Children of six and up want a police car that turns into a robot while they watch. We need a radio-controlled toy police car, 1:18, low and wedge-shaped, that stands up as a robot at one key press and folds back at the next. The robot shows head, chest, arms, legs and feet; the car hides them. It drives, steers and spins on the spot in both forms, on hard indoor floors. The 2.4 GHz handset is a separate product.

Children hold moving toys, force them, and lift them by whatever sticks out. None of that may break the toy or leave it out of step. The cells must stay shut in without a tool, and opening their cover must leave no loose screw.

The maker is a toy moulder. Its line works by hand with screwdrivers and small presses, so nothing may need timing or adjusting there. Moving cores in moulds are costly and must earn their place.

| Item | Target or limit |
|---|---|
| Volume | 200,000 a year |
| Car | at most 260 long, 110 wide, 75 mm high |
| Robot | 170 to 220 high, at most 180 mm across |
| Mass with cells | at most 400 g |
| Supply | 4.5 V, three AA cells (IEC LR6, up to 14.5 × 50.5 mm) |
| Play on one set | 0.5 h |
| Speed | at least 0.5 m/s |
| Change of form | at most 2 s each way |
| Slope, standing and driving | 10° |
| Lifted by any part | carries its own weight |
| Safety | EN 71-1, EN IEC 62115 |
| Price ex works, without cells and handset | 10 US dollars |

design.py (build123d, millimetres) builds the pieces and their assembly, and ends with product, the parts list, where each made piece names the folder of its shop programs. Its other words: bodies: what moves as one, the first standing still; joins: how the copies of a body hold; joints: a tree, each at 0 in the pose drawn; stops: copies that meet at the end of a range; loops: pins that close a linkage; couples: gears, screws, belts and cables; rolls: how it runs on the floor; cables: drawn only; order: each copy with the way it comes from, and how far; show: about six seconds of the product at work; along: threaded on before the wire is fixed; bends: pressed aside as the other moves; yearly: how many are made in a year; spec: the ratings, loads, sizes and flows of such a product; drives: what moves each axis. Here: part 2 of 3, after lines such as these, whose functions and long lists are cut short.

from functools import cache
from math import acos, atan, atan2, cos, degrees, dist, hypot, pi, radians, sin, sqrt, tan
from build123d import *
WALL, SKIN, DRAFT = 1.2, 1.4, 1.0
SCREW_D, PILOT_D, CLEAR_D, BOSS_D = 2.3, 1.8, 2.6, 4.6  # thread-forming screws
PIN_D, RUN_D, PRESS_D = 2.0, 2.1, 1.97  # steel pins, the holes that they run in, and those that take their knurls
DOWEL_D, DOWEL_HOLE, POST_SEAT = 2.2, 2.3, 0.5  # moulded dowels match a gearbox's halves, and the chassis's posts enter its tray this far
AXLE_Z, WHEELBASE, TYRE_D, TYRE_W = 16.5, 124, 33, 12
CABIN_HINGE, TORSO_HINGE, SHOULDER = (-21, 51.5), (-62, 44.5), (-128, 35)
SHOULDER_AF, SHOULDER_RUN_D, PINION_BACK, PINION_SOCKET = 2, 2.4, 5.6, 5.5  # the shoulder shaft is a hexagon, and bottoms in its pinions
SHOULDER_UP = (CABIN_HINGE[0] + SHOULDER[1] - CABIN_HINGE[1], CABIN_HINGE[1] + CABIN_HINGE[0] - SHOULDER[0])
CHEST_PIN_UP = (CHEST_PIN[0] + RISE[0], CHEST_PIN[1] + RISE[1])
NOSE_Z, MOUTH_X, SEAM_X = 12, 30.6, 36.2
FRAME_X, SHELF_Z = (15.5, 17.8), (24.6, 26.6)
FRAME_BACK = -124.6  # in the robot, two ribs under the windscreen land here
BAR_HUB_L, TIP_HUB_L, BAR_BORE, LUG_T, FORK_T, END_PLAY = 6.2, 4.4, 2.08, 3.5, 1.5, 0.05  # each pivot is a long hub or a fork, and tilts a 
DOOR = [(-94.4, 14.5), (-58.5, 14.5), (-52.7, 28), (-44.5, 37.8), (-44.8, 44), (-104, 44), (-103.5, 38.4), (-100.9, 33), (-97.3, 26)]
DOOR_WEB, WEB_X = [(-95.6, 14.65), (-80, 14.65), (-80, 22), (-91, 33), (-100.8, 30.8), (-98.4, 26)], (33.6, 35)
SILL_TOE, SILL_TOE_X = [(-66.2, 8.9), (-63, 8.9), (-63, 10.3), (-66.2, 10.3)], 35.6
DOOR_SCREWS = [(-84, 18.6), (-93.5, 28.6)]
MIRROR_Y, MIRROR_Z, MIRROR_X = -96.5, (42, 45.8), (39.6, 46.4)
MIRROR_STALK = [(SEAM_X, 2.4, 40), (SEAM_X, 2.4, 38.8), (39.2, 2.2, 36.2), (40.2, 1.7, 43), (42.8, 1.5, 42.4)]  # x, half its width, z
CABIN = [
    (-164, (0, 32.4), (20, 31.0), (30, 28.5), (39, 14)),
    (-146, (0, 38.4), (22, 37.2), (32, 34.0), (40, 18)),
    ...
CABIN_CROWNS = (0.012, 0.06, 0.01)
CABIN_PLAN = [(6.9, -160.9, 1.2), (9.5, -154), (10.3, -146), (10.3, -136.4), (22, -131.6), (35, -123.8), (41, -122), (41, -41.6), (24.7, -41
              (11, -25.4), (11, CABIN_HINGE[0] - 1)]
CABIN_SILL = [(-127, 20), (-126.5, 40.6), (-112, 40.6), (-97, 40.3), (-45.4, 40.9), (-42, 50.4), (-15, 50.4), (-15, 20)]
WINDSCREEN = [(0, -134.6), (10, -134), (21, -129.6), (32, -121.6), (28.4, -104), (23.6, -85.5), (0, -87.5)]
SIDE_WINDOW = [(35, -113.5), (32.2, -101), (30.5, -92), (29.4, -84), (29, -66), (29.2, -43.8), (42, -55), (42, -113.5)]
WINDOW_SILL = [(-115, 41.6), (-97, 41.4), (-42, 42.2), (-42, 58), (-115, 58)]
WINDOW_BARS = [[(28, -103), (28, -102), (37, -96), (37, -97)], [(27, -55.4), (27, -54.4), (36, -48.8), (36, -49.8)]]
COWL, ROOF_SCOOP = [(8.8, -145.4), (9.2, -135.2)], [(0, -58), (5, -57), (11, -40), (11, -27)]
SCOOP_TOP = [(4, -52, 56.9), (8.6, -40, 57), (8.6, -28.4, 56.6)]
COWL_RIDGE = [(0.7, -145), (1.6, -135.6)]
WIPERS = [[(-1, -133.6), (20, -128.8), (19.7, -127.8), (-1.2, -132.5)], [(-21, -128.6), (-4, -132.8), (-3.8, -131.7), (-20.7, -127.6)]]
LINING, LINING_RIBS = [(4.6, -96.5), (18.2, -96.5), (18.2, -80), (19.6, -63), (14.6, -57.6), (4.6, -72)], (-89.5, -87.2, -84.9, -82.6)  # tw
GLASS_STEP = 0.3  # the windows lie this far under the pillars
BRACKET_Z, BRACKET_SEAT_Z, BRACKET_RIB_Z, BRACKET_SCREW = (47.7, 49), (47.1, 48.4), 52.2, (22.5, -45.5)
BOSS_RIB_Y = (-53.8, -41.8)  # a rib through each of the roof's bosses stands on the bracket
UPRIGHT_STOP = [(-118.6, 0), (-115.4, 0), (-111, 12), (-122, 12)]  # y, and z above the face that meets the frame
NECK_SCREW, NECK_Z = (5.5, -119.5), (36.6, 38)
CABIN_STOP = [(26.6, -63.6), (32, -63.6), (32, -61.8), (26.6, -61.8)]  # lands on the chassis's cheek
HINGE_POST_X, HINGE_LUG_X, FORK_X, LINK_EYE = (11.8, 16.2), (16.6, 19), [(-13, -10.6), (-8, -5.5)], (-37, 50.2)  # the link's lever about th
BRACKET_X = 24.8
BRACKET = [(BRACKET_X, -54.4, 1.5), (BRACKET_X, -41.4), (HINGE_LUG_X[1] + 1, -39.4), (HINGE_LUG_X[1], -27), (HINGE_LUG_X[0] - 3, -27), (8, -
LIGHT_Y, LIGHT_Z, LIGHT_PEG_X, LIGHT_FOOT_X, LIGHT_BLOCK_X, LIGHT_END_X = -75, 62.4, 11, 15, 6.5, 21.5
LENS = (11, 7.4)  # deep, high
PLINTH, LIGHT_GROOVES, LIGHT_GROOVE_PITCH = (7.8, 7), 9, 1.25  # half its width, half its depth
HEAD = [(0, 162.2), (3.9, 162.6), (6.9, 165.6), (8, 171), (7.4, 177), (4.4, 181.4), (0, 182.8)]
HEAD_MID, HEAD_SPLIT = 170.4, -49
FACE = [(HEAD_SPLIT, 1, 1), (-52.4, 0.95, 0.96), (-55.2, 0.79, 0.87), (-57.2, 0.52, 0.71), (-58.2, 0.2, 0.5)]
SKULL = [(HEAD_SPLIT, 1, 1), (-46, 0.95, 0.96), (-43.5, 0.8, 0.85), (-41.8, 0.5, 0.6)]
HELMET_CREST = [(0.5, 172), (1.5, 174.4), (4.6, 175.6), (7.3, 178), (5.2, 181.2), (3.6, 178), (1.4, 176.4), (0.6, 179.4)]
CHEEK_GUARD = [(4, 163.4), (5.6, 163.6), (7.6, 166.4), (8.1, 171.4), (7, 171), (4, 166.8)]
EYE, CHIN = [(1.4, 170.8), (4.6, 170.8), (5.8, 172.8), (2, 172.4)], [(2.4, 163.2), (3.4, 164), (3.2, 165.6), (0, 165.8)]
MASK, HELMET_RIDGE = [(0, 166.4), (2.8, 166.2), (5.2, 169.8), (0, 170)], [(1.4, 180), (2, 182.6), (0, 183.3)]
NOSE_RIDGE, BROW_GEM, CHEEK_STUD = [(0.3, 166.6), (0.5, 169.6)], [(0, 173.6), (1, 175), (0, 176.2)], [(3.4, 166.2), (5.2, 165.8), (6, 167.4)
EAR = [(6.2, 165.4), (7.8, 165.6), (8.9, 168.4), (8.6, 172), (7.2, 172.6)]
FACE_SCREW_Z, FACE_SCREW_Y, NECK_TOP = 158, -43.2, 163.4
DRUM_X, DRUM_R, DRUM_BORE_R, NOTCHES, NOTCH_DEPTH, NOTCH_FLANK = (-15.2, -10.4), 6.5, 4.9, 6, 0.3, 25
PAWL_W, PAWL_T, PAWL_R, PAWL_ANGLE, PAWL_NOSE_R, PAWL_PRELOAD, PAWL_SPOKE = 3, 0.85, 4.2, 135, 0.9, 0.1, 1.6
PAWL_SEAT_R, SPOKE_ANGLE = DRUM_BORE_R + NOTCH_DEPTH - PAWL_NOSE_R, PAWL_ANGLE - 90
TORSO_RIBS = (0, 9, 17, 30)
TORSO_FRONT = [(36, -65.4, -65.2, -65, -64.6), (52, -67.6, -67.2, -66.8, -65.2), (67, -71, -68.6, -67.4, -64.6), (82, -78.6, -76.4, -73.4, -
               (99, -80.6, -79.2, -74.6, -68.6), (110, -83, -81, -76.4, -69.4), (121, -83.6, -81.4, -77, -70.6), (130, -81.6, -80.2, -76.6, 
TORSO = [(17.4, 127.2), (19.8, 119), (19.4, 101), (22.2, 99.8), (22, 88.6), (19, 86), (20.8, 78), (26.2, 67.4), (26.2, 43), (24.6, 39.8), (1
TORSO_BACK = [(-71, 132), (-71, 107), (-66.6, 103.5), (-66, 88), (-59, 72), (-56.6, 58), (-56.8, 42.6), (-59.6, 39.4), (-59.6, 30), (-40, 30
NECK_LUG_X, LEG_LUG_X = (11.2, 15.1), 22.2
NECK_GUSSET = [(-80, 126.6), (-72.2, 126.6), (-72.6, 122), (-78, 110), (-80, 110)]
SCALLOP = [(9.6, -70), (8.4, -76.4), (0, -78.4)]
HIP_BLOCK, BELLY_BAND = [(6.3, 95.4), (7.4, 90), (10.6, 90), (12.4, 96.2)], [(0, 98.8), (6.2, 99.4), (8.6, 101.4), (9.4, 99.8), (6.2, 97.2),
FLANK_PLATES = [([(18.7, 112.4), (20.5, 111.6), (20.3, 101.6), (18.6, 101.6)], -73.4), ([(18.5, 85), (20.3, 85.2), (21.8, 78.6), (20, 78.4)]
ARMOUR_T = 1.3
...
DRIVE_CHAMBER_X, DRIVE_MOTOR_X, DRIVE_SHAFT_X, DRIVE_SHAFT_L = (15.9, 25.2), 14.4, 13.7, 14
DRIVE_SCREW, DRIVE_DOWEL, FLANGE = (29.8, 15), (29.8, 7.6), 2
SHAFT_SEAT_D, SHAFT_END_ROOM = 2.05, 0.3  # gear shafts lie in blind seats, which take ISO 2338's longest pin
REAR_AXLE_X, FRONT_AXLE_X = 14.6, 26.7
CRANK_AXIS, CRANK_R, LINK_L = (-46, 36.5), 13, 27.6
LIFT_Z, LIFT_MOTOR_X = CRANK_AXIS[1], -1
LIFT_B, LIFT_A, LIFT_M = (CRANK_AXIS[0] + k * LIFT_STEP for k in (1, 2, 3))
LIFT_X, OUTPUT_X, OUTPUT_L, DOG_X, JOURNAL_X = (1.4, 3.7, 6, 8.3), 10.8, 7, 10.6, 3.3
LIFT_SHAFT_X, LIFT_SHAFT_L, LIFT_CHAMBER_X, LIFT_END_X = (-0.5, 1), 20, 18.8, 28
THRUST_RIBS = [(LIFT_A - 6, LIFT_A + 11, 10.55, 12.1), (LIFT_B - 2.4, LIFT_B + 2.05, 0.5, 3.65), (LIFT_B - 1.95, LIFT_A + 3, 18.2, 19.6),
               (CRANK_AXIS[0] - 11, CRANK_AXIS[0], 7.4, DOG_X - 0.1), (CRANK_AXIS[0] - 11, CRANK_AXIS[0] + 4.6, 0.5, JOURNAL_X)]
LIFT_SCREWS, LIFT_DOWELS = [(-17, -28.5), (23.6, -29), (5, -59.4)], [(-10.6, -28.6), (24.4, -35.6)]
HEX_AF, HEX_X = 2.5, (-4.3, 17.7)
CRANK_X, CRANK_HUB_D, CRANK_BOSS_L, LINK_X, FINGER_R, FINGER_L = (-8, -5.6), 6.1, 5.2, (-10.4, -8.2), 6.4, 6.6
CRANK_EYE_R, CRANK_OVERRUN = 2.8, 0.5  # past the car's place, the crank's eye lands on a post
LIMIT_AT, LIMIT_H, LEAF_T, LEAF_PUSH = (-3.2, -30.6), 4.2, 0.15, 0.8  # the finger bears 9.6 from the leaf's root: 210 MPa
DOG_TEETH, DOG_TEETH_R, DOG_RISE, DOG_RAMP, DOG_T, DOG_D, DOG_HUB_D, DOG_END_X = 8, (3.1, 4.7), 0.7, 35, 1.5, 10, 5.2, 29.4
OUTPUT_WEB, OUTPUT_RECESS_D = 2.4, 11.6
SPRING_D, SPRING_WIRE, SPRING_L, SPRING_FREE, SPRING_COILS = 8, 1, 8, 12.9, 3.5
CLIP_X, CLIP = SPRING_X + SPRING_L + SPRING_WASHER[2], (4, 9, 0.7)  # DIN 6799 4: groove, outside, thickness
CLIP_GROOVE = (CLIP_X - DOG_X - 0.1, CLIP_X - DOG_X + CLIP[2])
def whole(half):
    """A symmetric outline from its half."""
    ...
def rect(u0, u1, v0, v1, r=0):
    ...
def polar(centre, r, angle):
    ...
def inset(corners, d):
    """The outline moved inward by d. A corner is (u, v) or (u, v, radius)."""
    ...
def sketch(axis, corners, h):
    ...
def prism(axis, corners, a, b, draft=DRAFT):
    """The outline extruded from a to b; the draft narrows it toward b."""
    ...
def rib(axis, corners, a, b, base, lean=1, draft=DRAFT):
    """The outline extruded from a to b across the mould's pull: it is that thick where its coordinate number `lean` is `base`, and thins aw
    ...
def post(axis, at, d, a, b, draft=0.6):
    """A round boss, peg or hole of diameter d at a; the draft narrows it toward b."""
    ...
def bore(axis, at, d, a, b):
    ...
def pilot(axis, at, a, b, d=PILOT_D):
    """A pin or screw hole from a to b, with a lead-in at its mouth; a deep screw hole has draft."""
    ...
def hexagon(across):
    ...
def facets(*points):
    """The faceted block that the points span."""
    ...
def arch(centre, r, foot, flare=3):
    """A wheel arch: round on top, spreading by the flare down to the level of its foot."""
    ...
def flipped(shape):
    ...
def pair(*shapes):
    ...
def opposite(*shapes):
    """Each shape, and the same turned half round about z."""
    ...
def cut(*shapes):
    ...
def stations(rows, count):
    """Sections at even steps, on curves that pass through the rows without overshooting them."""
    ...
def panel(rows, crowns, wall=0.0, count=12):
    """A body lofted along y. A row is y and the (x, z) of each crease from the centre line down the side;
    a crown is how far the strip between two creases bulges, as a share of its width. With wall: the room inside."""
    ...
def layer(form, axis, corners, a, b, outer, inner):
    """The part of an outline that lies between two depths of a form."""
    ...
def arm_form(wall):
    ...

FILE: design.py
def make_door():
    """Left door with its mirror."""
    y = MIRROR_Y
    with BuildPart() as door:
        add(layer(arm_form, "x", DOOR, SEAM_X, 47, 0, SKIN))
        add(facets(*((x, y + s * half, z) for x, half, z in MIRROR_STALK for s in (1, -1))))
        add(prism("x", rect(y - 2.4, y + 2.4, *MIRROR_Z, 1.7), *MIRROR_X, 4))
        for at in DOOR_SCREWS:
            add(post("x", at, BOSS_D, WEB_X[1], 43, -0.6) & arm_form(0.7))
            cut(pilot("x", at, WEB_X[1], WEB_X[1] + 5.1))
    return door.part


def make_door_right():
    return flipped(make_door())


# ---------------------------------------------------------------- cabin and head


@cache
def cabin_form(wall):
    return panel(CABIN, CABIN_CROWNS, wall, 14)


def make_cabin():
    with BuildPart() as cabin:
        add(cabin_form(0) & prism("z", whole(CABIN_PLAN), 28, 60, 0.6))
        cut(prism("z", whole(WINDSCREEN), 60, 36, 0.6) - cabin_form(GLASS_STEP))
        panes = (prism("z", SIDE_WINDOW, 56, 40, 0.6) & prism("x", WINDOW_SILL, 26, 44, 0)) - [prism("z", bar, 39, 57, 0.6) for bar in WINDOW_BARS]
        cut(*pair(*(pane - cabin_form(GLASS_STEP) for pane in panes.solids())))
        add([layer(cabin_form, "z", blade, 40, 48, -0.7, 0.8) for blade in WIPERS])
        add(layer(cabin_form, "z", whole(COWL), 36, 46, -1, 0.8))
        add(layer(cabin_form, "z", whole(COWL_RIDGE), 37, 47, -2, 0.7))
        add(facets(*((x, y, 54.2) for x, y in whole(ROOF_SCOOP)), *whole(SCOOP_TOP)) - cabin_form(0.8))
        cut(cabin_form(SKIN))
        cut(prism("x", CABIN_SILL, -45, 45, 0))
        add(pair(layer(cabin_form, "z", LINING, 57, 48, 0.8, SKIN + 0.4)))
        add(pair(*(layer(cabin_form, "z", rect(12.6, 17.6, y - 0.6, y + 0.6), 56, 49, 1, SKIN + 1) for y in LINING_RIBS)))
        x, frame = BRACKET_SCREW[0], SHOULDER[1] + FRAME_BACK - SHOULDER[0] + END_PLAY
        add(pair(prism("z", rect(x - 0.6, x + 0.6, *BOSS_RIB_Y), BRACKET_Z[1], 58, -0.6) & cabin_form(0.8)))
        add(pair(rib("x", [(y, frame + z) for y, z in UPRIGHT_STOP], FRAME_X[0] + 0.35, FRAME_X[1] - 0.35, frame + 12, draft=0.6) & cabin_form(0.8)))
        for at, z, depth in ((BRACKET_SCREW, BRACKET_SEAT_Z[1], 5), (NECK_SCREW, NECK_Z[1], 7.4)):
            add(pair(post("z", at, BOSS_D, z, 58, -0.6) & cabin_form(0.8)))
            cut(*pair(pilot("z", at, z, z + depth)))
        add(pair(prism("z", CABIN_STOP, CHEEK_TOP + 0.05, 56, -0.6) & cabin_form(0.8)))
        cut(*pair(bore("z", (LIGHT_PEG_X, LIGHT_Y), PEG_D, 50, 60)))
    return cabin.part


def make_cabin_bracket():
    """Carries the cabin on its hinge pins. The lift link works in a fork, whose ribs lead its force to both hinges; the outer ribs bear on the roof."""
    z0, z1 = BRACKET_Z
    ky, kz = CABIN_HINGE
    qy, qz = LINK_EYE
    sx, sy = BRACKET_SCREW
    with BuildPart() as bracket:
        add(prism("z", whole(BRACKET), z0, z1, 0))
        add(pair(rib("x", [(-40, z0), (-39, 51.9), (ky - 4.4, 51.6), (ky - 2.4, kz + 2.4, 1.5), (ky + 2.4, kz + 2.4, 2), (ky + 2.5, kz - 1.2), (ky + 1.2, kz - 2.5), (ky - 5, z0)], *HINGE_LUG_X, z0, draft=0.6)))
        add(pair(rib("x", [(-53.6, z0 + 0.5), (-53, 55), (-28, 55), (-27.4, z0 + 0.5)], HINGE_LUG_X[0] + 0.15, HINGE_LUG_X[0] + 1.5, z0 + 0.5, draft=0.6) & cabin_form(SKIN + 0.06)))
        add(pair(rib("x", [(-53, z0 + 0.5), (-52, 44), (-49.6, 44), (-48.6, z0 + 0.5)], BRACKET_X - 1.3, BRACKET_X, z0 + 0.5)))
        for x0, x1 in FORK_X:
            add(rib("x", [(qy - 12, z0 + 0.5), (qy - 8, qz + 2.6), (qy + 2.6, qz + 2.6), (qy + 6.2, z0 + 0.5)], x0, x1, z0 + 0.5, draft=0.6))
        add([prism("z", rect(-HINGE_LUG_X[0] - 0.7, HINGE_LUG_X[0] + 0.7, y - 0.8, y + 0.8), z0 + 0.5, BRACKET_RIB_Z, 0.6) for y in (qy - 8.6, qy + 4.4)])
        add(pair(prism("z", rect(sx - 3.4, BRACKET_X, sy - 3.4, sy + 3.4), BRACKET_SEAT_Z[0], z0 + 0.5, 0)))
        # slot for the link, and a window for its pin's head
        cut(prism("z", rect(FORK_X[0][1] - 0.04, FORK_X[1][0] + 0.04, qy - 7.4, qy + 9), z0, 54, -0.6), prism("z", rect(FORK_X[1][1] + 0.05, FORK_X[1][1] + 9.4, qy - 2, qy + 2), z0, z1, 0))
        cut(bore("x", CABIN_HINGE, RUN_D, -21, 21), bore("x", LINK_EYE, PRESS_D, -21, FORK_X[1][1] + 1))
        cut(*pair(bore("z", BRACKET_SCREW, CLEAR_D, z0 - 1, z1 + 1), prism("z", rect(sx - BOSS_D / 2 - 0.1, sx + 6, sy - BOSS_D / 2 - 0.1, sy + BOSS_D / 2 + 0.1, 2), BRACKET_SEAT_Z[1], z1 + 1, 0)))
    return bracket.part


def lens_section(shrink):
    deep, high = LENS[0] / 2 - shrink, LENS[1] / 2 - shrink
    return rect(LIGHT_Y - deep, LIGHT_Y + deep, LIGHT_Z - high, LIGHT_Z + high, high - 0.2)


def make_light_bar():
    """The block between the lenses, on its foot. Two pegs place it, and it is cemented to the roof."""
    y, top = LIGHT_Y, LIGHT_Z + LENS[1] / 2 + 0.3
    with BuildPart() as bar:
        add([prism("z", rect(-x, x, y - deep, y + deep, 1), 54, 58, 2) - cabin_form(0) for x, deep in ((LIGHT_FOOT_X, 5), PLINTH)])
        add(rib("x", [(y - 6.2, 56.4), (y - 5.7, top, 3.4), (y + 5.7, top, 3.4), (y + 6.2, 56.4)], -LIGHT_BLOCK_X, LIGHT_BLOCK_X, 56.4))
        add(pair(prism("x", lens_section(1.11), LIGHT_BLOCK_X - 1, LIGHT_BLOCK_X + 2.8, 0)))
        add(pair(bore("z", (LIGHT_PEG_X, y), PEG_D - 0.1, 53.4, 57)))
        cut(prism("z", rect(-LIGHT_BLOCK_X + WALL, LIGHT_BLOCK_X - WALL, y - 4, y + 4), 54, top - 1.8, 2))
        core = rib("x", [(y - 5.9, 56.4), (y - 5.4, top - 0.3, 3.1), (y + 5.4, top - 0.3, 3.1), (y + 5.9, 56.4)], -9, 9, 56.4, draft=0)
        for k in range(LIGHT_GROOVES):
            x = (k - LIGHT_GROOVES // 2) * LIGHT_GROOVE_PITCH
            cut(prism("z", rect(x - 0.35, x + 0.35, y - 7, y + 7), top + 1, LIGHT_Z - 2.8, 0.6) - core)
    return bar.part


def make_lens():
    with BuildPart() as lens:
        add(prism("x", lens_section(0), LIGHT_BLOCK_X, LIGHT_END_X, 0.6))
        fillet(lens.faces().sort_by(Axis.X)[-1].edges(), 1.8)
        cut(prism("x", lens_section(1.07), LIGHT_BLOCK_X, LIGHT_BLOCK_X + 2.9, 0), prism("x", lens_section(1.07), LIGHT_BLOCK_X + 2.9, LIGHT_END_X - 1.4, 0.6))
    return lens.part


def head_form(rows, wall):
    """One half of the helmet, wall inside its skin; it starts at the split."""
    way = 1 if rows[-1][0] > HEAD_SPLIT else -1
    wires = []
    for k, (y, wide, high) in enumerate(rows):
        points = inset([(x * wide, HEAD_MID + (z - HEAD_MID) * high) for x, z in whole(HEAD)], wall * wide)
        y -= way * wall * k / (len(rows) - 1)
        wires.append(Wire([Edge.make_spline([(x, y, z) for x, z, _ in points], periodic=True, parameters=list(range(len(points) + 1)))]))
    return Solid.make_loft(wires)


def make_face_plate():
    def form(wall):
        return head_form(FACE, wall)

    with BuildPart() as face:
        add(form(0))
        for shape, height in ((HELMET_CREST, 0.9), (MASK, 0.5), (CHIN, 0.9), (HELMET_RIDGE, 0.6), (NOSE_RIDGE, 0.85), (BROW_GEM, 1.3)):
            add(prism("y", whole(shape), HEAD_SPLIT, -62) & form(-height))
        add(pair(prism("y", CHEEK_GUARD, HEAD_SPLIT, -62) & form(-0.7), prism("y", CHEEK_STUD, HEAD_SPLIT - 2, -62) & form(-1.2)))
        cut(*pair(prism("y", EYE, -62, -52) - form(0.35)))
        add(prism("y", rect(-4.2, 4.2, FACE_SCREW_Z - 3.4, NECK_TOP), HEAD_SPLIT, HEAD_SPLIT - 1.8, 0))  # throat
        add(post("y", (0, FACE_SCREW_Z), BOSS_D, HEAD_SPLIT, FACE_SCREW_Y - WALL))
        cut(form(SKIN), pilot("y", (0, FACE_SCREW_Z), FACE_SCREW_Y - WALL, HEAD_SPLIT - 0.8))
    return face.part


def upright(y, z):
    """Where a point of the cabin stands in the robot."""
    return CABIN_HINGE[0] + z - CABIN_HINGE[1], CABIN_HINGE[1] + CABIN_HINGE[0] - y


def make_skull():
    """Back of the head, neck, and the bracket under the windscreen that carries the shoulder shaft and the drum of its clutch."""
    y, z = SHOULDER_UP
    (y0, screw_z), (y1, _) = (upright(NECK_SCREW[1], h) for h in NECK_Z)
    with BuildPart() as skull:
        add([head_form(SKULL, 0), *pair(prism("y", EAR, HEAD_SPLIT, HEAD_SPLIT + 3.4, 4))])
        add(facets(*whole([(4.2, HEAD_SPLIT, FACE_SCREW_Z - 3.4), (4.2, HEAD_SPLIT, NECK_TOP), (4.2, -46, NECK_TOP - 0.2), (4.4, y1, FACE_SCREW_Z - 3.6), (4.4, y1, 161.6)])))
        add(prism("y", rect(DRUM_X[1] - 0.6, -DRUM_X[0], z - 2.2, z + 2.2), y1, y - 2.2, 0.6))
        add(rib("x", [polar(SHOULDER_UP, DRUM_R, 180 / NOTCHES * k) for k in range(2 * NOTCHES)], *DRUM_X, y - DRUM_R, 0, 0.6))
        add(prism("y", rect(-8.6, 8.6, screw_z - 3, z, 1.5), y0, y1, 0))
        cut(head_form(SKULL, SKIN))
        at = (0, FACE_SCREW_Z)
        cut(post("y", at, BOSS_D + 0.2, HEAD_SPLIT, FACE_SCREW_Y - WALL), post("y", at, 4.9, y1, FACE_SCREW_Y), bore("y", at, CLEAR_D, HEAD_SPLIT, y1))
        floor = DRUM_X[0] + PAWL_W + 0.4
        cut(bore("x", SHOULDER_UP, SHOULDER_RUN_D, -16, 16), post("x", SHOULDER_UP, 2 * DRUM_BORE_R, DRUM_X[0], floor))
        for turn in range(0, 360, 360 // NOTCHES):
            apex = polar(SHOULDER_UP, PAWL_SEAT_R + PAWL_NOSE_R / cos(radians(NOTCH_FLANK)), turn)
            cut(prism("x", [(*apex, 0.6), *(polar(apex, 2, turn + s * (90 + NOTCH_FLANK)) for s in (1, -1))], DRUM_X[0], floor, 0.6))
        cut(*pair(bore("y", (NECK_SCREW[0], screw_z), CLEAR_D, y0 - 1, y1 + 1)))
    return skull.part


def make_arm_clutch():
    """A hub with one spoke, from which a curved spring runs each way; their noses sit in the drum's notches."""
    with BuildPart() as clutch:
        with BuildSketch() as plan:
            Circle(PAWL_R + PAWL_T / 2)
            Circle(PAWL_R - PAWL_T / 2, mode=Mode.SUBTRACT)
            Rectangle(DRUM_R, 2 * DRUM_R, rotation=SPOKE_ANGLE, align=(Align.MAX, Align.CENTER), mode=Mode.SUBTRACT)
            Rectangle(PAWL_R, PAWL_SPOKE, rotation=SPOKE_ANGLE, align=(Align.MIN, Align.CENTER))
            Circle(2.1)
            fillet(plan.vertices().sort_by_distance((*polar((0, 0), PAWL_R, SPOKE_ANGLE), 0))[:2], 0.5)
            with PolarLocations(PAWL_SEAT_R + PAWL_PRELOAD, 2, PAWL_ANGLE):
                Circle(PAWL_NOSE_R)
        extrude(amount=PAWL_W)
        cut(prism("z", hexagon(SHOULDER_AF + 0.03), 0, PAWL_W, 0), post("z", (0, 0), 2.7, 0, 0.4, 45))
    return clutch.part

# ---------------------------------------------------------------- torso and armour


@cache
def torso_form(depth):
    """All that lies behind the torso's front, moved back by depth."""
    rows = [(z, *((x, y + depth) for x, y in zip(TORSO_RIBS, ys))) for z, *ys in TORSO_FRONT]
    return Solid.make_loft([sketch("z", whole([*half, (TORSO_RIBS[-1], -45 + depth)]), z) for z, half in stations(rows, 18)])


def relief(corners, height, floor=0.03):
    """A plate that follows the torso's front, from floor to height above it."""
    return layer(torso_form, "y", corners, -64, -90, -height, -floor)


def pegs(places, floor):
    """Pegs behind a plate that lies floor above the torso's front, through the torso's wall."""
    return [(bore("y", at, PEG_D - 0.1, -90, -60) & torso_form(-floor - 0.5)) - torso_form(SKIN + 0.6) for at in places]


def mirrored(*places):
    return [(s * x, z) for x, z in places for s in (1, -1)]


def make_torso():
    cy, cz = CHEST_PIN_UP
    with BuildPart() as torso:
        add(prism("y", whole(TORSO), -60, -88, 0.6) & torso_form(0))
        add(prism("y", whole(TORSO), -60, -55, 0.6))
        cut(prism("y", inset(whole(TORSO), WALL + 0.1), -54, -88, 0.6) & torso_form(SKIN))
        add(pair(prism("y", rect(LEG_LUG_X, 25.6, 41, 48), -65.5, -55, 0.6)))
        add([*pair(relief(HIP_BLOCK, ARMOUR_T, -0.6)), relief(whole(BELLY_BAND), 0.8, -0.6)])
        add(pair(*(prism("y", plate, -60, front, 0.6) for plate, front in FLANK_PLATES)))
        for k in range(5):  # ribs on the flanks of the thighs
            x, z = 21.4 + 1.1 * k, 76.8 - 2.2 * k
            add(pair(prism("y", rect(x - 0.7, x + 1.1, z - 0.55, z + 0.55), -61.6, -66 + 0.2 * k, 0.6)))
        cut(prism("x", TORSO_BACK, -30, 30, 0), prism("z", whole(SCALLOP), 124, 130, 0))  # the head lies in the scallop
        add(pair(rib("x", [(-77.6, 126.2), (-79.6, 133.6), (cy - 3.4, cz + 3.2), (cy + 3.2, cz + 3.2, 2.6), (cy + 3.2, cz - 2.6, 2), (-73.6, 132.4), (-72, 126.2)], *NECK_LUG_X, cy + 3.2, 0, 0.6)))
        add(pair(rib("x", NECK_GUSSET, NECK_LUG_X[0] + 1.2, NECK_LUG_X[1] - 1.2, -80, 0, 0.6) & torso_form(0.7)))
        cut(*pair(pilot("x", TORSO_HINGE, 26.2, LEG_LUG_X - 1, PRESS_D)), bore("x", CHEST_PIN_UP, PRESS_D, -16, 16))
        cut(*(bore("y", at, PEG_D, -90, -62) for at in [GROIN_PEG, *mirrored(CHEST_PEG, CREST_PEG, WAIST_PEG, THIGH_PEG, *SHIN_PEGS)]))
    return torso.part


def make_chest_armour():
    with BuildPart() as armour:
        add(relief(whole(CHEST_ARMOUR), ARMOUR_T))
        add([*pair(relief(CHEST_RIDGES[0], ARMOUR_T + 0.7, 0.6)), relief(whole(CHEST_RIDGES[1]), ARMOUR_T + 0.6, 0.6)])
        add(pegs(mirrored(CHEST_PEG), 0))
        cut(prism("y", inset(whole(CREST), -0.15), -64, -90))
    return armour.part


def make_crest():
    with BuildPart() as crest:
        add(relief(whole(CREST), ARMOUR_T + 0.8))
        add(facets(*whole(CREST_GEM)) - torso_form(-0.6))
        add(pegs(mirrored(CREST_PEG), 0))
    return crest.part


def make_waist_armour():
    with BuildPart() as armour:
        add(relief(whole(WAIST_ARMOUR), ARMOUR_T))
        add([*pair(relief(WAIST_RIDGE, ARMOUR_T + 0.7, 0.6)), relief(whole(BELT), ARMOUR_T + 0.8, 0.6)])
        add(pegs(mirrored(WAIST_PEG), 0))
    return armour.part


def make_thigh_armour():
    """Left thigh plate: four raised lames, with gaps between them."""
    with BuildPart() as armour:
        add(relief(THIGH_ARMOUR, 1.1))
        for k in range(4):
            x, z = 9.9 + 1.1 * k, 80 - 3.3 * k
            add(relief([(x, z), (x + 4.4 + 0.3 * k, z + 1.4), (x + 5.2 + 0.3 * k, z - 0.8), (x + 0.7, z - 2.2)], 1.7, 0.6))
        add(pegs([THIGH_PEG], 0))
    return armour.part


def make_thigh_armour_right():
    return flipped(make_thigh_armour())


def make_groin_plate():
    with BuildPart() as plate:
        add(relief(whole(GROIN_PLATE), 2))
        add(relief(whole(GROIN_RIDGE), 2.8, 0.6))
        add(pegs([GROIN_PEG], 0))
    return plate.part


def make_shin_armour():
    """Left shin plate."""
    with BuildPart() as armour:
        add(relief(SHIN_ARMOUR, 1.1))
        for z0, z1, x1 in SHIN_LAMES:
            add(relief(rect(13.8, x1, z0, z1, 1), 1.9, 0.6))
        add(relief(ANKLE_PAD, 2.4, 0.7))
        add(pegs(SHIN_PEGS, 0))
    return armour.part


def make_shin_armour_right():
    return flipped(make_shin_armour())


# ---------------------------------------------------------------- rear body, feet and wheels


@cache
def tail_form(wall):
    return panel(TAIL, TAIL_CROWNS, wall, 14)


def tail_body(wall):
    """The rear body as a solid, with the door jambs; with wall, the room inside."""
    def opened(side):
        return [(y, z - 3 * wall if z < 10 else z) for y, z, _ in inset(side, wall)]

    body = tail_form(wall) & prism("x", opened(TAIL_SIDE), -55, 55, 0)
    return body + (prism("x", opened(JAMB), -45, 45, 0) & tail_form(wall + 2.8))


def intake_window():
    return prism("x", inset(INTAKE, -0.35), 70, 38.2)


def make_rear_body():
    with BuildPart() as body:
        add(tail_body(0))
        add(rib("x", FIN, -0.8, 0.8, 46.6, draft=0.6))
        for y, x, z in LOUVRES:
            add(pair(facets((x - 6, y, z), (x + 1, y - 2, z - 0.6), (x + 1, y + 6, z - 1.6), (x - 6, y + 7, z - 1), (x - 5.6, y + 6, z + 1.5), (x + 0.4, y + 5, z + 0.9))))
        add(pair(layer(tail_form, "x", SILL_LIP, 40, 50, -1.2, 0.7)))
        cut(*pair(*(prism("z", recess, 54, 37, 0.6) - tail_form(DECK_STEP) for recess in (DECK_CHANNEL, QUARTER_SCOOP))))
        cut(tail_body(SKIN))
        for at in TAIL_SCREWS:
            add(pair(post("z", at, BOSS_D, TOWER_Z, 50, -0.6) & tail_form(0.7)))
            cut(*pair(pilot("z", at, TOWER_Z, TOWER_Z + 14)))
        cut(prism("z", whole(TAIL_OPENING), 56, 4, 0.6))
        cut(prism("x", TAIL_CUT, -55, 55, 0), *pair(prism("x", arch((0, AXLE_Z), REAR_ARCH_R, 4), 40, 55, 0)))
        cut(prism("z", CLUTCH_ROOM, 30, LIFT_Z + 7.4, 0.6), *pair(intake_window()))
        cut(prism("z", WING_TENON, 43, 50, 0), *pair(bore("z", WING_PEG, PEG_D, 40, 50)))
    return body.part


def make_intake():
    """Left intake: a ribbed plug in the rear body's window, with a flange behind the wall."""
    with BuildPart() as intake:
        add(layer(tail_form, "x", inset(INTAKE, 0.5), 36, 50, 1.1, SKIN + 1.1))
        add(layer(tail_form, "x", inset(INTAKE, -0.8), 36, 50, SKIN + 0.04, SKIN + 1.2))
        for k in range(8):
            y, z = -51.2 + 0.85 * k + 0.09 * k * k, 14.2 + 2.6 * k
            add(layer(tail_form, "x", [(y, z), (y + 9.6, z + 1), (y + 10, z + 2), (y + 0.4, z + 1)], 36, 50, 0.6, 1.6))
    return intake.part


def make_intake_right():
    return flipped(make_intake())


def make_wing():
    with BuildPart() as wing:
        add(prism("z", whole(WING), WING_Z, WING_Z + SKIN, 12))
        for side, x0, x1 in ((WING_PLATE, 41.3, 43.1), (WING_PLATE, -43.1, -41.3), (WING_PYLON, -1.8, 1.8)):
            add([rib("x", [p for p in side if way * (p[1] - WING_Z) >= 0], x0, x1, WING_Z) for way in (1, -1)])
        add(pair(prism("z", WING_FOOT, 42, 44.8)))
        cut(tail_form(-0.02))
        add([prism("z", inset(WING_TENON, 0.05), 43.8, 48, 0), *pair(bore("z", WING_PEG, PEG_D - 0.1, 41, 44.4))])
    return wing.part


def make_foot_cover():
    """The robot's feet: one hollow cover over the front of the chassis, with toes and the caster's bridge."""
    room = [(y, z - 3 if z < 7 else z, r) for y, z, r in inset(FOOT_SIDE + [(-60, 37.3), (-59, 5.3)], SKIN)]
    z0 = FLOOR_Z[1]
    with BuildPart() as foot:
        add(rib("x", FOOT_SIDE + [(-62.2, z0)], -FOOT_X, FOOT_X, z0, draft=0.6))
        add(rib("x", LEG_WALL, -11, 11, 32.4))
        add([*pair(rib("x", FOOT_RIB, 6.2, 8.8, 12), rib("x", FOOT_PAD, 13, 22.8, 13)), rib("x", [(y + 0.6, z - 1) for y, z in FOOT_PAD], -7, 7, 12)])
        add(pair(rib("x", INSTEP, 10.4, 25.8, 15), facets(*ANKLE)))
        add(pair(prism("z", SOLE, z0, 8.6, 2), facets(*TOE), facets(*TOE_CAP), facets(*TOE_RIDGE), prism("z", TOE_STEP, z0, 14.6, 2)))
        add([rib("x", FOOT_BAR, -7, 7, 25.6), facets(*whole(FOOT_PEAK)), *pair(*(post("z", at, 1.2, 33.4, 35.8, 4) for at in ANKLE_RIVETS))])
        add(pair(*(facets(*whole(ANKLE_WEDGE)).moved(Pos(x, 0, 0)) for x in ANKLE_WEDGE_X)))
        add([prism("z", whole([(9, -81), (8.6, -85.4), (5.4, CASTER_Y - 4.8, 2)]), *BRIDGE_Z, 3), prism("z", rect(-8.6, 8.6, -85.3, -83), BRIDGE_Z[0], z0)])
        bosses = pair(post("z", FOOT_SCREW, BOSS_D, CUP_Z[1], 24, -0.6))
        cut(rib("x", room, -FOOT_X + WALL, FOOT_X - WALL, 3, draft=0.6) - bosses)
        cut(*pair(facets(*TOE_ROOM), prism("z", BRIDGE_POCKET, BRIDGE_Z[0], BRIDGE_Z[1] - SKIN)))
        cut(rib("x", [(-66.6, 4), (-66.3, 22), (-60, 22), (-59, 4)], -30, 30, 4, draft=0))  # room for the battery bay
        cut(*pair(pilot("z", FOOT_SCREW, CUP_Z[1], CUP_Z[1] + 6.2)))
        swivel = (0, CASTER_Y)
        cut(post("z", swivel, SWIVEL_BOSS_D + 2.6, BRIDGE_Z[0], BRIDGE_Z[1] - 2) - post("z", swivel, SWIVEL_BOSS_D, BRIDGE_Z[0], BRIDGE_Z[1], -0.6))
        cut(bore("z", swivel, RUN_D, *BRIDGE_Z), bore("z", swivel, 3.9, SWIVEL_TOP - 0.1, BRIDGE_Z[1]))
        cut(*pair(prism("z", ANKLE_NOTCH, 38, 30.6, 0.6), prism("z", PAD_RECESS, 23, 17.6, 0.6)))
    return foot.part


def make_caster_yoke():
    """Its swivel pin stands on the origin; the roller trails toward -y."""
    axle, z = (-TRAIL, ROLLER_D / 2), ROLLER_D + 0.4
    with BuildPart() as yoke:
        add(prism("z", rect(-YOKE_X, YOKE_X, -7.5, 3, 0.5), z, z + WALL, 0))
        add(pair(rib("x", [(-7, z), (-6.85, 1.6, 0.8), (-1.6, 1.6, 0.8), (2.4, z)], ROLLER_W / 2 + 0.2, YOKE_X, z, draft=0.6)))
        add([bore("z", (0, 0), COLLAR_D, z, BRIDGE_Z[0]), prism("z", rect(-2, 2, -1.9, 1.4), z, ROLLER_D - 0.6, 0)])
        cut(pilot("z", (0, 0), BRIDGE_Z[0], 7, PRESS_D), bore("x", axle, PRESS_D, -4, 4))
    return yoke.part


def make_roller():
    with BuildPart() as roller:
        Cylinder(ROLLER_D / 2, ROLLER_W)
        fillet(roller.edges().filter_by(GeomType.CIRCLE), 0.7)
        Hole(RUN_D / 2)
    return roller.part


def rim_lug():
    z = TYRE_W / 2
    return prism("x", whole([(2, z - 1.8), (2.2, z), (2, z + 1.8)]), RIM_D / 2 - 0.6, RIM_D / 2 + LUG_H, 20)


def make_rim():
    """Axis z, its inner face on z = 0."""
    r = RIM_D / 2
    with BuildPart() as rim:
        with BuildSketch(Plane.XZ):
            Polygon((r - 1.25, 0), (r - 0.15, 0), (r, TYRE_W / 2), (r - 0.12, TYRE_W - 0.3), (r - 0.4, TYRE_W), (r - 1.1, TYRE_W), (r - 1.5, TYRE_W - 1.2), align=None)
        revolve(axis=Axis.Z)
        with BuildPart(mode=Mode.PRIVATE) as spoke:
            add(facets((1, -2.3, 8.4), (1, 2.3, 8.4), (r - 0.8, -0.9, 9.4), (r - 0.8, 0.9, 9.4), (1, -1.5, 10.6), (1, 1.5, 10.6), (1, 0, 11.2), (r - 0.8, -0.5, 11.2), (r - 0.8, 0.5, 11.2), (r - 0.8, 0, 11.5)))
            cut(prism("z", [(4.6, -0.55), (9.6, -0.2), (9.6, 0.2), (4.6, 0.55)], 12, 10.4, 0))
        with PolarLocations(0, SPOKES):
            add([spoke.part, rim_lug()])
        add([post("z", (0, 0), 4.8, 9, RIM_HUB_Z), post("z", (0, 0), 6, 8.4, 11.4, 6)])
        cut(pilot("z", (0, 0), RIM_HUB_Z, 9.6, PRESS_D), *(bore("z", polar((0, 0), 1.7, 36 + 360 / SPOKES * k), 1, 11, 12) for k in range(SPOKES)))
    return rim.part


def make_tyre():
    r, seat = TYRE_D / 2, RIM_D / 2 - STRETCH
    with BuildPart() as tyre:
        add(Solid.revolve(Face(sketch("y", [(seat + 0.5, 0), (r, 0, 1.2), (r, TYRE_W, 1.2), (seat + 0.5, TYRE_W), (seat, TYRE_W - 0.7), (seat, 0.7)], 0)), 360, Axis.Z))
        with PolarLocations(0, SPOKES):
            cut(rim_lug())
        with PolarLocations(0, TREADS):
            cut(*(prism("z", rect(r - 0.45, r + 1, -0.4, 0.4), a, b, 0) for a, b in ((-1, 4), (TYRE_W + 1, TYRE_W - 4))))
    return tyre.part


# ---------------------------------------------------------------- chassis and gearboxes


def bay(grow):
    return rect(-BAY_X - grow, BAY_X + grow, BAY_Y[0] - grow, BAY_Y[1] + grow)


def contact_tabs():
    """(x, y) of the tab of each battery contact: plus end, bridge, bridge, minus end."""
    x, (a, b, c) = BAY_X - 0.25 - CONTACT_T / 2, CELL_YS
    return [(x, a + TAB_OFFSET), (-x, (a + b) / 2), (x, (b + c) / 2), (-x, c)]


def make_chassis(staked=True):
    z0, z1 = FLOOR_Z
    nut_top = NUT_Z + NUT_H + NUT_LIP_T
    sx, sy = SWITCH_AT
    wide, deep = SWITCH_SIZE[0] / 2, SWITCH_SIZE[1] / 2
    with BuildPart() as chassis:
        add(prism("z", whole(FLOOR), z0, z1, 0))
        add(rib("x", DIFFUSER, -40, 40, z0))
        add(pair(*(rib("x", [(27, z0), (35, 7), (37.7, 23), (37.2, 23)], x, x + 1.6, 23, draft=0.6) for x in (6, 20, 33))))  # strakes
        add([prism("z", bay(WALL + 0.25), z0, BAY_TOP + SKIN + 0.1, 0.6), prism("z", rect(-BAY_X - 2.6, BAY_X + 2.6, BAY_Y[0] - 1.45, BAY_Y[1] + 1.45), z0, z1 + 1.4, 0)])
        add(pair(rib("x", CHEEK, *CHEEK_X, z0, draft=0.55), rib("y", [(28, z0), (33, z0), (32, 41), (29, 46), (28, 46)], -69.8, -67.4, z0, draft=0.6)))
        add(pair(rib("x", FLOOR_RIB, FLOOR_RIB_X - 0.7, FLOOR_RIB_X + 0.7, z0, draft=0.6)))  # these carry the caster's load
        add(prism("z", rect(CRANK_X[0] - 2.4, CRANK_X[0] - 0.15, CRANK_AXIS[0] - 1.4, CRANK_AXIS[0] + 4), BAY_TOP, LIFT_Z - 1, 0.6))  # keeps the crank on its shaft
        y, z = polar(CRANK_AXIS, CRANK_R, crank_angle(LINK_EYE))
        add(prism("z", rect(CRANK_X[0] + 0.1, CRANK_X[1] - 0.1, y - 2, y + 3), BAY_TOP, z - CRANK_EYE_R - CRANK_OVERRUN, 0.6))  # stops it short of dead centre
        add(pair(prism("z", SILL_REST, z0, SILL_TOE[0][1])))
        # posts for the drive gearbox, the lift gearbox and the receiver
        stands = [*((at, z0, AXLE_Z - FLANGE + POST_SEAT) for at in mirrored(DRIVE_SCREW, (DRIVE_SCREW[0], -DRIVE_SCREW[1]))),
                  *((at, BAY_TOP, LIFT_Z - FLANGE + POST_SEAT) for at in LIFT_SCREWS), *((at, z0, BOARD_Z) for at in mirrored(BOARD_SCREW))]
        for at, foot, top in stands:
            add(post("z", at, BOSS_D, top, foot, -0.6))
            cut(pilot("z", at, top, top - 7.4))
            if top - foot > 12:
                cut(post("z", at, 2.4, foot, top - 7.4 - WALL))
        for at in mirrored(*TAIL_SCREWS):
            add(post("z", at, 7.6, z0, TOWER_Z))
            cut(post("z", at, 5.4, z0, TOWER_Z - 1.6), bore("z", at, CLEAR_D, z0, TOWER_Z))
        # nest for the power switch, over a recess for the finger
        add(prism("z", rect(sx - wide - 1.4, sx + wide + 1.4, sy - deep - 1.4, sy + deep + 1.4), z0, SWITCH_Z + 2.6, 0.6))
        for y in (sy - SWITCH_SCREW_Y, sy + SWITCH_SCREW_Y):
            add(post("z", (sx, y), BOSS_D, SWITCH_TOP, z0, -0.6))
            cut(pilot("z", (sx, y), SWITCH_TOP, z0 + SKIN))
        cut(prism("z", rect(sx - wide - 0.15, sx + wide + 0.15, sy - deep - 0.15, sy + deep + 0.15), SWITCH_Z, SWITCH_Z + 3, 0))
        cut(prism("z", rect(sx - wide, sx + wide, sy - deep, sy + deep, 1), z0, SWITCH_Z - 1.6), prism("z", rect(sx - 2.3, sx + 2.3, sy - 3.5, sy + 3.5), SWITCH_Z - 2.4, SWITCH_Z, 0))
        add(pair(post("z", LAMP_AT, 5.2, z0, LAMP_Z)))
        add([*pair(post("z", FOOT_SCREW, CUP_D, z0, CUP_Z[1])), prism("z", rect(DOOR_SCREW[0] - 3.8, -BAY_X, DOOR_SCREW[1] - 3.5, DOOR_SCREW[1] + 3.5, 1), z0, nut_top, 0.6)])
        add(prism("z", rect(DOOR_SCREW[0] - CUP_D / 2 - NAIL_NOTCH[0] - 1.2, -BAY_X, DOOR_SCREW[1] - CUP_D / 2 - 1.6, DOOR_SCREW[1] + CUP_D / 2 + 1.6, 1), z0, CUP_Z[1] + WALL, 0.6))
        # battery bay, and the opening that its door closes
        cut(prism("z", bay(0), z0, BAY_TOP, 0.6), prism("z", battery_door_outline(0.15), z0, z1, 0))
        for y in DOOR_TABS:
            cut(prism("z", rect(BAY_X - 1, BAY_X + WALL + 0.1, y - 3, y + 3), z0, z1 + 2.2, 0), prism("z", rect(BAY_X + WALL + 0.05, BAY_X + 3, y - 3, y + 3), z1, z1 + 3, 0))
        cut(*(prism("z", rect(x - CONTACT_T / 2, x + CONTACT_T / 2, y - TAB_W / 2 + 0.04, y + TAB_W / 2 - 0.04), BAY_TOP - 1, BAY_TOP + 2, 0) for x, y in contact_tabs()))
        ex, ey = DOOR_SCREW
        cut(post("z", DOOR_SCREW, CUP_D + 0.2, z0, CUP_Z[1], 2), pilot("z", DOOR_SCREW, CUP_Z[1], NUT_Z, 2.3))
        pocket = [(ex + x, ey + y) for x, y in hexagon(NUT_POCKET)]
        if staked:
            cut(prism("z", pocket, NUT_Z, NUT_Z + NUT_H, 0), bore("z", DOOR_SCREW, NUT_LIP_D, NUT_Z, nut_top))
        else:
            rim = inset(pocket, -NUT_RIM)
            room, outside = (Face(sketch("z", corners, 0)).area for corners in (pocket, rim))
            add(prism("z", rim, nut_top, nut_top + NUT_LIP_T * (room - pi * NUT_LIP_D ** 2 / 4) / (outside - room), 0))
            cut(prism("z", pocket, NUT_Z, nut_top + 1, 0))
        cut(prism("z", rect(ex - CUP_D / 2 - NAIL_NOTCH[0], ex, ey - NAIL_NOTCH[1] / 2, ey + NAIL_NOTCH[1] / 2, 0.8), z0, z1 + 1, 0))  # a nail gets behind the door's ear
        cut(*pair(post("z", LAMP_AT, 3.2, LAMP_Z, z0), bore("z", FOOT_SCREW, CLEAR_D, z0, CUP_Z[1]), bore("z", FOOT_SCREW, 4.8, z0, CUP_Z[0])))
        cut(bore("x", TORSO_HINGE, RUN_D, -31, 31))
    return chassis.part


def battery_door_outline(gap):
    x, (y0, y1), (ex, ey) = BAY_X + WALL - 0.15, BAY_Y, DOOR_SCREW
    r = CUP_D / 2 + 0.05
    return inset([(x, y0 - 0.4), (x, y1 + 0.4), (-x, y1 + 0.4), (-x, ey + r), (ex - r, ey + r, 3), (ex - r, ey - r, 3), (-x, ey - r), (-x, y0 - 0.4)], -gap)


def make_battery_door():
    z0, z1 = FLOOR_Z
    x = BAY_X + WALL
    with BuildPart() as door:
        add(prism("z", battery_door_outline(0), z0, z1, 0))
        for y in DOOR_TABS:
            add(prism("y", [(x - 1.4, z1 - 0.5), (x - 0.3, z1 - 0.5), (x - 0.3, z1 + 0.1), (x + 1.6, z1 + 0.25), (x + 1.6, z1 + 1.2), (x - 1.4, z1 + 1.2)], y - 2.6, y + 2.6, 0))
        add(post("z", DOOR_SCREW, CUP_D - 0.1, z0, CUP_Z[1], 2))
        cut(bore("z", DOOR_SCREW, LIP_D, z0, CUP_Z[1]), post("z", DOOR_SCREW, 2.4, CUP_Z[0], CUP_Z[1], 25), bore("z", DOOR_SCREW, 4.6, z0, CUP_Z[0]))
    return door.part


def make_switch_clamp():
    with BuildPart() as clamp:
        with BuildSketch():
            SlotCenterToCenter(2 * SWITCH_SCREW_Y, 5.6, rotation=90)
            Rectangle(1.4, 2 * SWITCH_PITCH + 2, mode=Mode.SUBTRACT)
            with Locations((0, SWITCH_SCREW_Y), (0, -SWITCH_SCREW_Y)):
                Circle(CLEAR_D / 2, mode=Mode.SUBTRACT)
        extrude(amount=SKIN)
    return clamp.part


def vault(y0, y1, height, x0, x1, r, z=0):
    """Half of a gearbox's chamber, standing on the split at z; a negative height hangs it below."""
    lean = abs(height) * tan(radians(DRAFT))
    return rib("x", [(y0, z), (y0 + lean, z + height, r), (y1 - lean, z + height, r), (y1, z)], x0, x1, z, draft=0.6)


def drive_half(way):
    """What the drive gearbox's lid (way 1) and tray (way -1) have in common. The right train is the left one turned half round."""
    y, z, flats = DRIVE_STEP, AXLE_Z, MOTOR_FLATS / 2 + 0.15
    (x0, x1), back = DRIVE_CHAMBER_X, DRIVE_MOTOR_X - MOTOR_L - 0.1
    with BuildPart() as half:
        add(prism("z", rect(-33, 33, -19.2, 19.2, 1.5), z, z + way * FLANGE, 0))
        add(pair(vault(-19.15, 19.15, way * 9.5, x0 - 1.3, x1 + WALL, 7, z), vault(-2.6, 2.6, way * 2.8, 26, 32.9, 1.8, z)))
        add(opposite(vault(y - flats - WALL, y + flats + WALL, way * (MOTOR_D / 2 + 1.1), back - WALL, x0 - 0.7, 4.2, z), vault(y - 6.3, y + 6.3, way * 6.3, 0.7 - x0, back, 5.6, z)))
        cut(*pair(vault(-18, 18, way * 8.3, x0, x1, 6, z)))
        # each motor is piloted by its two bosses
        cut(*opposite(vault(y - flats, y + flats, way * (MOTOR_D / 2 + 0.05), back, DRIVE_MOTOR_X + 0.15, 3.2, z), bore("x", (y, z), 10.1, back - 2, 0), bore("x", (y, z), 6.05, 0, x0 + 1)))
        cut(*opposite(bore("x", (-y, z), SHAFT_SEAT_D, DRIVE_SHAFT_X - SHAFT_END_ROOM, DRIVE_SHAFT_X + DRIVE_SHAFT_L + SHAFT_END_ROOM)))
        cut(*pair(bore("x", (0, z), PIN_D + 0.12, REAR_AXLE_X - 0.2, 34), *(bore("z", (DRIVE_SCREW[0], s * DRIVE_SCREW[1]), CLEAR_D, z - 3, z + 3) for s in (1, -1))))
    return half.part


def dowel(at, z):
    """It stands on a tray's split, and is tapered at its tip."""
    return bore("z", at, DOWEL_D, z, z + 1.5) + post("z", at, DOWEL_D, z + 1.5, z + FLANGE - 0.1, 35)


def make_drive_tray():
    z = AXLE_Z - FLANGE
    with BuildPart() as tray:
        add([drive_half(-1), *opposite(dowel(DRIVE_DOWEL, AXLE_Z))])
        cut(*pair(*(bore("z", (DRIVE_SCREW[0], s * DRIVE_SCREW[1]), BOSS_D + 0.1, z, z + POST_SEAT) for s in (1, -1))))
    return tray.part


def make_drive_lid():
    back = DRIVE_MOTOR_X - MOTOR_L
    with BuildPart() as lid:
        add([drive_half(1), *pair(post("z", BOARD_REST, 2.4, BOARD_Z, AXLE_Z + 9, -0.6))])
        cut(*opposite(bore("z", DRIVE_DOWEL, DOWEL_HOLE, AXLE_Z, AXLE_Z + FLANGE)))
        cut(*opposite(prism("z", rect(back - 2, back + 3.6, DRIVE_STEP - 3, DRIVE_STEP + 3), AXLE_Z + 8.2, AXLE_Z + 12, 0)))  # windows for the motors' tags and leads
    return lid.part

def lift_half(way):
    """What the lift gearbox's lid (way 1) and tray (way -1) have in common."""
    o, z, end = CRANK_AXIS[0], LIFT_Z, LIFT_CHAMBER_X
    can, back, clutch = MOTOR_D / 2 + 0.1, LIFT_MOTOR_X - MOTOR_L - 0.15, CLIP_X + CLIP[2] + 0.3
    x, y = LIMIT_AT
    plan = [(back - WALL, LIFT_M + can + WALL), (back - WALL, -24.4), (-21, -26), (-20.4, -32, 1.5), (-7.4, -32), (-7.4, -34.6), (-0.4, -34.6), (-0.4, -57), (1.8, -62.3, 1), (8.2, -62.3, 1),
            (10, -57), (21, -57), (21, -52.8), (LIFT_END_X, -52.8), (LIFT_END_X, -34), (26.6, -25.8), (21, -24.6), (21, -13), (10.4, LIFT_M + can + WALL)]
    with BuildPart() as half:
        add(prism("z", plan, z, z + way * FLANGE, 0))
        add([vault(o - 10.8, LIFT_A + 10.8, way * 10.4, -0.2, end + WALL, 9, z), vault(LIFT_M - can - WALL, LIFT_M + can + WALL, way * 8.7, back - WALL, 10.2, 4.6, z),
             vault(o - 6.7, o + 6.7, way * 6.7, end, clutch + 1.8, 5.6, z)])
        # a peg and a fence place the limit switch
        add([bore("z", LIMIT_AT, 1.9, z + way * FLANGE, z + way * (FLANGE + 3)), prism("z", rect(x - 3.45, x - 2.25, y - 3, y + 3), z + way * FLANGE, z + way * (FLANGE + 1.6), 0)])
        # ribs keep the gears in line on each shaft
        ribs = [prism("z", rect(x0, x1, y0, y1), z + way * 9.6, z - way, 0.55) for y0, y1, x0, x1 in THRUST_RIBS]
        cut(vault(o - 9.6, LIFT_A + 9.6, way * 9.2, 1.3, end, 8, z) - ribs, vault(o - 5.5, o + 5.5, way * 5.5, end - 1, clutch, 4.5, z))
        cut(*(vault(LIFT_M - can, LIFT_M + can, way * (MOTOR_FLATS / 2 + 0.05), a, b, 3.4, z) for a, b in ((back, LIFT_MOTOR_X + 0.15), (1.2, 9))))
        cut(bore("x", (LIFT_M, z), 10.1, back - 2, back + 1), bore("x", (LIFT_M, z), 6.05, -2, 2))
        cut(prism("z", rect(back + 0.1, back + 4, LIFT_M + can - 1, LIFT_M + can + 2), z, z + way * 3, 0))  # window for the motor's tags and leads
        cut(bore("x", CRANK_AXIS, CRANK_HUB_D - 0.04, -1, JOURNAL_X + 0.2), bore("x", CRANK_AXIS, 3.3, 0, 12), bore("x", CRANK_AXIS, DOG_HUB_D - 0.18, clutch - 1, LIFT_END_X + 1))
        cut(*(bore("x", (y, z), SHAFT_SEAT_D, x - SHAFT_END_ROOM, x + LIFT_SHAFT_L + SHAFT_END_ROOM) for x, y in zip(LIFT_SHAFT_X, (LIFT_A, LIFT_B))))
        cut(*(bore("z", at, CLEAR_D, z - 3, z + 3) for at in LIFT_SCREWS))
    return half.part


def make_lift_tray():
    with BuildPart() as tray:
        add([lift_half(-1), *(dowel(at, LIFT_Z) for at in LIFT_DOWELS)])
        cut(*(bore("z", at, BOSS_D + 0.1, LIFT_Z - FLANGE - 1, LIFT_Z - FLANGE + POST_SEAT) for at in LIFT_SCREWS))
    return tray.part


def make_lift_lid():
    ky, kz = CABIN_HINGE
    with BuildPart() as lid:
        add(lift_half(1))
        shape = [(ky - 4.4, 43.6), (ky - 2.5, kz + 2.3, 2), (ky + 2.4, kz + 2.3, 2), (ky + 3.6, 43.6)]
        hinge_post = rib("x", shape, *HINGE_POST_X, 43.6, draft=0.6)
        add(hinge_post - vault(CRANK_AXIS[0] - 10.4, LIFT_A + 10.4, 9.8, 0, LIFT_CHAMBER_X, 8.6, LIFT_Z))
        foot = prism("z", rect(-HINGE_POST_X[1] - 0.2, -HINGE_POST_X[0] + 0.2, ky - 4.6, ky), LIFT_Z + 1, 45, 0.6)
        add((flipped(hinge_post) + foot) - vault(LIFT_M - 10.6, LIFT_M + 10.6, 8.1, -27, 0, 4, LIFT_Z))
        cut(bore("x", CABIN_HINGE, PRESS_D, -18, 18), *(bore("z", at, DOWEL_HOLE, LIFT_Z, LIFT_Z + FLANGE) for at in LIFT_DOWELS))
    return lid.part


# ---------------------------------------------------------------- gears and lift linkage


def flank(module, teeth, shift):
    """(radius, half angle) along one flank of an involute tooth, from root to tip."""
    pitch = module * teeth / 2
    base, root, tip = pitch * cos(radians(20)), pitch + module * (shift - 1.25), pitch + module * (shift + 0.95)
    middle = (pi / 2 + 2 * shift * tan(radians(20)) - BACKLASH / 2 / module) / teeth + tan(radians(20)) - radians(20)
    start = max(root, base)
    radii = [root] * (root < base - 0.05) + [start, (start + tip) / 2, tip]
    return [(r, degrees(middle - tan(a) + a)) for r in radii for a in [acos(min(base / r, 1))]]


def toothed(side, teeth):
    """The outline of a gear, its first tooth on +x."""
    rows = [[Vector(*polar((0, 0), r, 360 / teeth * k + s * a)) for r, a in side[::-s]] for k in range(teeth) for s in (-1, 1)]
    edges = []
    for k, row in enumerate(rows):
        curve, foot = (row[:3], row[2:]) if k % 2 else (row[-3:], row[:-2])
        parts = [Edge.make_three_point_arc(*curve), *([Edge.make_line(*foot)] if len(foot) > 1 else [])]
        edges += [*parts[::1 if k % 2 else -1], Edge.make_line(row[-1], rows[(k + 1) % len(rows)][0])]
    return Wire(edges)


def spur(teeth, z0, z1):
    shift = SHIFT if teeth == PINION_TEETH else -SHIFT
    return Solid.extrude(Face(toothed(flank(MODULE, teeth, shift), teeth)).moved(Pos(0, 0, z0)), (0, 0, z1 - z0))


def cluster(teeth, length, hub=0):
    with BuildPart() as gear:
        add([spur(teeth, 0, GEAR_W), spur(PINION_TEETH, GEAR_W, length)])
        if hub:
            add(bore("z", (0, 0), HUB_D, 0, -hub))
        cut(bore("z", (0, 0), GEAR_BORE, -hub, length), post("z", (0, 0), GEAR_BORE + 0.5, length, length - 0.3, 45))
    return gear.part


def make_drive_cluster():
    return cluster(DRIVE_TEETH, DRIVE_CLUSTER_L)


def make_hub_cluster():
    """Its hub bears on the gearbox's wall and keeps it off the first cluster."""
    return cluster(DRIVE_TEETH, DRIVE_CLUSTER_L + 0.5, DRIVE_X[1] - DRIVE_X[0])


def make_lift_cluster():
    return cluster(LIFT_TEETH, LIFT_CLUSTER_L)


def make_long_cluster():
    return cluster(LIFT_TEETH, LIFT_LAST_L)


def make_motor_pinion():
    with BuildPart() as gear:
        add(spur(PINION_TEETH, 0, PINION_L))
        cut(pilot("z", (0, 0), 0, PINION_L, PINION_BORE))
    return gear.part


def make_axle_gear():
    with BuildPart() as gear:
        add(spur(DRIVE_TEETH, 0, AXLE_GEAR_L))
        cut(pilot("z", (0, 0), 0, AXLE_GEAR_L, PRESS_D))
    return gear.part


def dog_teeth(face, way, turn):
    """Radial teeth on a face, standing out of it that way. Their flanks ride over each other at the clutch's torque."""
    (r0, r1), half = DOG_TEETH_R, 90 / DOG_TEETH
    wedge = facets(*((*polar(polar((0, 0), r, s * half), (DOG_RISE / 2 - h) / tan(radians(DOG_RAMP)) - 0.01, s * (half + 90)), face + way * h) for s in (1, -1) for r in (r0 - 0.5, r1 + 0.5) for h in (-0.04, DOG_RISE - 0.08)))
    tooth = wedge & prism("z", rect(r0, r1, -2, 2), face - 1, face + 1, 0)
    return [tooth.rotate(Axis.Z, turn + 360 / DOG_TEETH * k) for k in range(DOG_TEETH)]


def make_output_gear():
    """It turns and slides on the dog's hub; the spring presses the teeth in its recess into the dog's."""
    floor = DOG_X + DOG_T + DOG_RISE - OUTPUT_X
    with BuildPart() as gear:
        add(spur(LIFT_TEETH, 0, OUTPUT_L))
        cut(post("z", (0, 0), OUTPUT_RECESS_D, 0, floor, 2), post("z", (0, 0), OUTPUT_RECESS_D, OUTPUT_L, floor + OUTPUT_WEB, 2), bore("z", (0, 0), DOG_HUB_D + 0.12, 0, OUTPUT_L))
        add(dog_teeth(floor, -1, 0))
    return gear.part


def make_clutch_dog():
    """Keyed on the output shaft. Its hub carries the output gear, the spring and the spring's clip, and runs in the gearbox's far wall."""
    with BuildPart() as dog:
        add([bore("z", (0, 0), DOG_D, 0, DOG_T), post("z", (0, 0), DOG_HUB_D, DOG_T, DOG_END_X - DOG_X, 0.55)])
        add(dog_teeth(DOG_T, 1, 180 / DOG_TEETH))
        cut(prism("z", hexagon(HEX_AF + 0.06), 0, HEX_X[1] - DOG_X + 0.1, 0), post("z", (0, 0), 2.2, DOG_END_X - DOG_X, 1))
        cut(bore("z", (0, 0), DOG_D, *CLIP_GROOVE) - bore("z", (0, 0), CLIP[0], *CLIP_GROOVE))
    return dog.part


def make_clutch_spring():
    with BuildPart() as spring:
        Cylinder(SPRING_D / 2, SPRING_L, align=(Align.CENTER, Align.CENTER, Align.MIN))
        Hole(SPRING_D / 2 - SPRING_WIRE)
    return spring.part


def make_output_shaft():
    with BuildPart() as shaft:
        add(prism("z", hexagon(HEX_AF), 0, HEX_X[1] - HEX_X[0], 0))
    return shaft.part


def crank_angle(eye):
    """Where the crank points when the link's other eye stands there."""
    reach = dist(eye, CRANK_AXIS)
    return degrees(atan2(eye[1] - CRANK_AXIS[1], eye[0] - CRANK_AXIS[0]) + acos((reach ** 2 + CRANK_R ** 2 - LINK_L ** 2) / (2 * reach * CRANK_R)))


def make_crank():
    """Axis z, arm along +x. Its hub runs in the gearbox's wall, and the finger on it presses one limit switch at each end of the stroke."""
    up, down = crank_angle(upright(*LINK_EYE)), crank_angle(LINK_EYE)
    t, hub = CRANK_X[1] - CRANK_X[0], JOURNAL_X - CRANK_X[0]
    with BuildPart() as crank:
        with BuildSketch():
            Circle(3.8)
            with Locations((CRANK_R, 0)):
                Circle(CRANK_EYE_R)
            Polygon((0, -3.8), (CRANK_R, -CRANK_EYE_R), (CRANK_R, CRANK_EYE_R), (0, 3.8), align=None)
        extrude(amount=t)
        add([post("z", (0, 0), CRANK_HUB_D, t, hub), post("z", (CRANK_R, 0), 5.2, t, CRANK_BOSS_L)])
        add(prism("z", [(0, -1), (FINGER_R, -1, 0.9), (FINGER_R, 1, 0.9), (0, 1)], 0, FINGER_L, 0).rotate(Axis.Z, -(up + down) / 2))
        cut(prism("z", hexagon(HEX_AF - 0.04), HEX_X[0] - CRANK_X[0], hub, 0), post("z", (0, 0), 2.2, 0, hub), pilot("z", (CRANK_R, 0), 0, CRANK_BOSS_L, PRESS_D))
    return crank.part
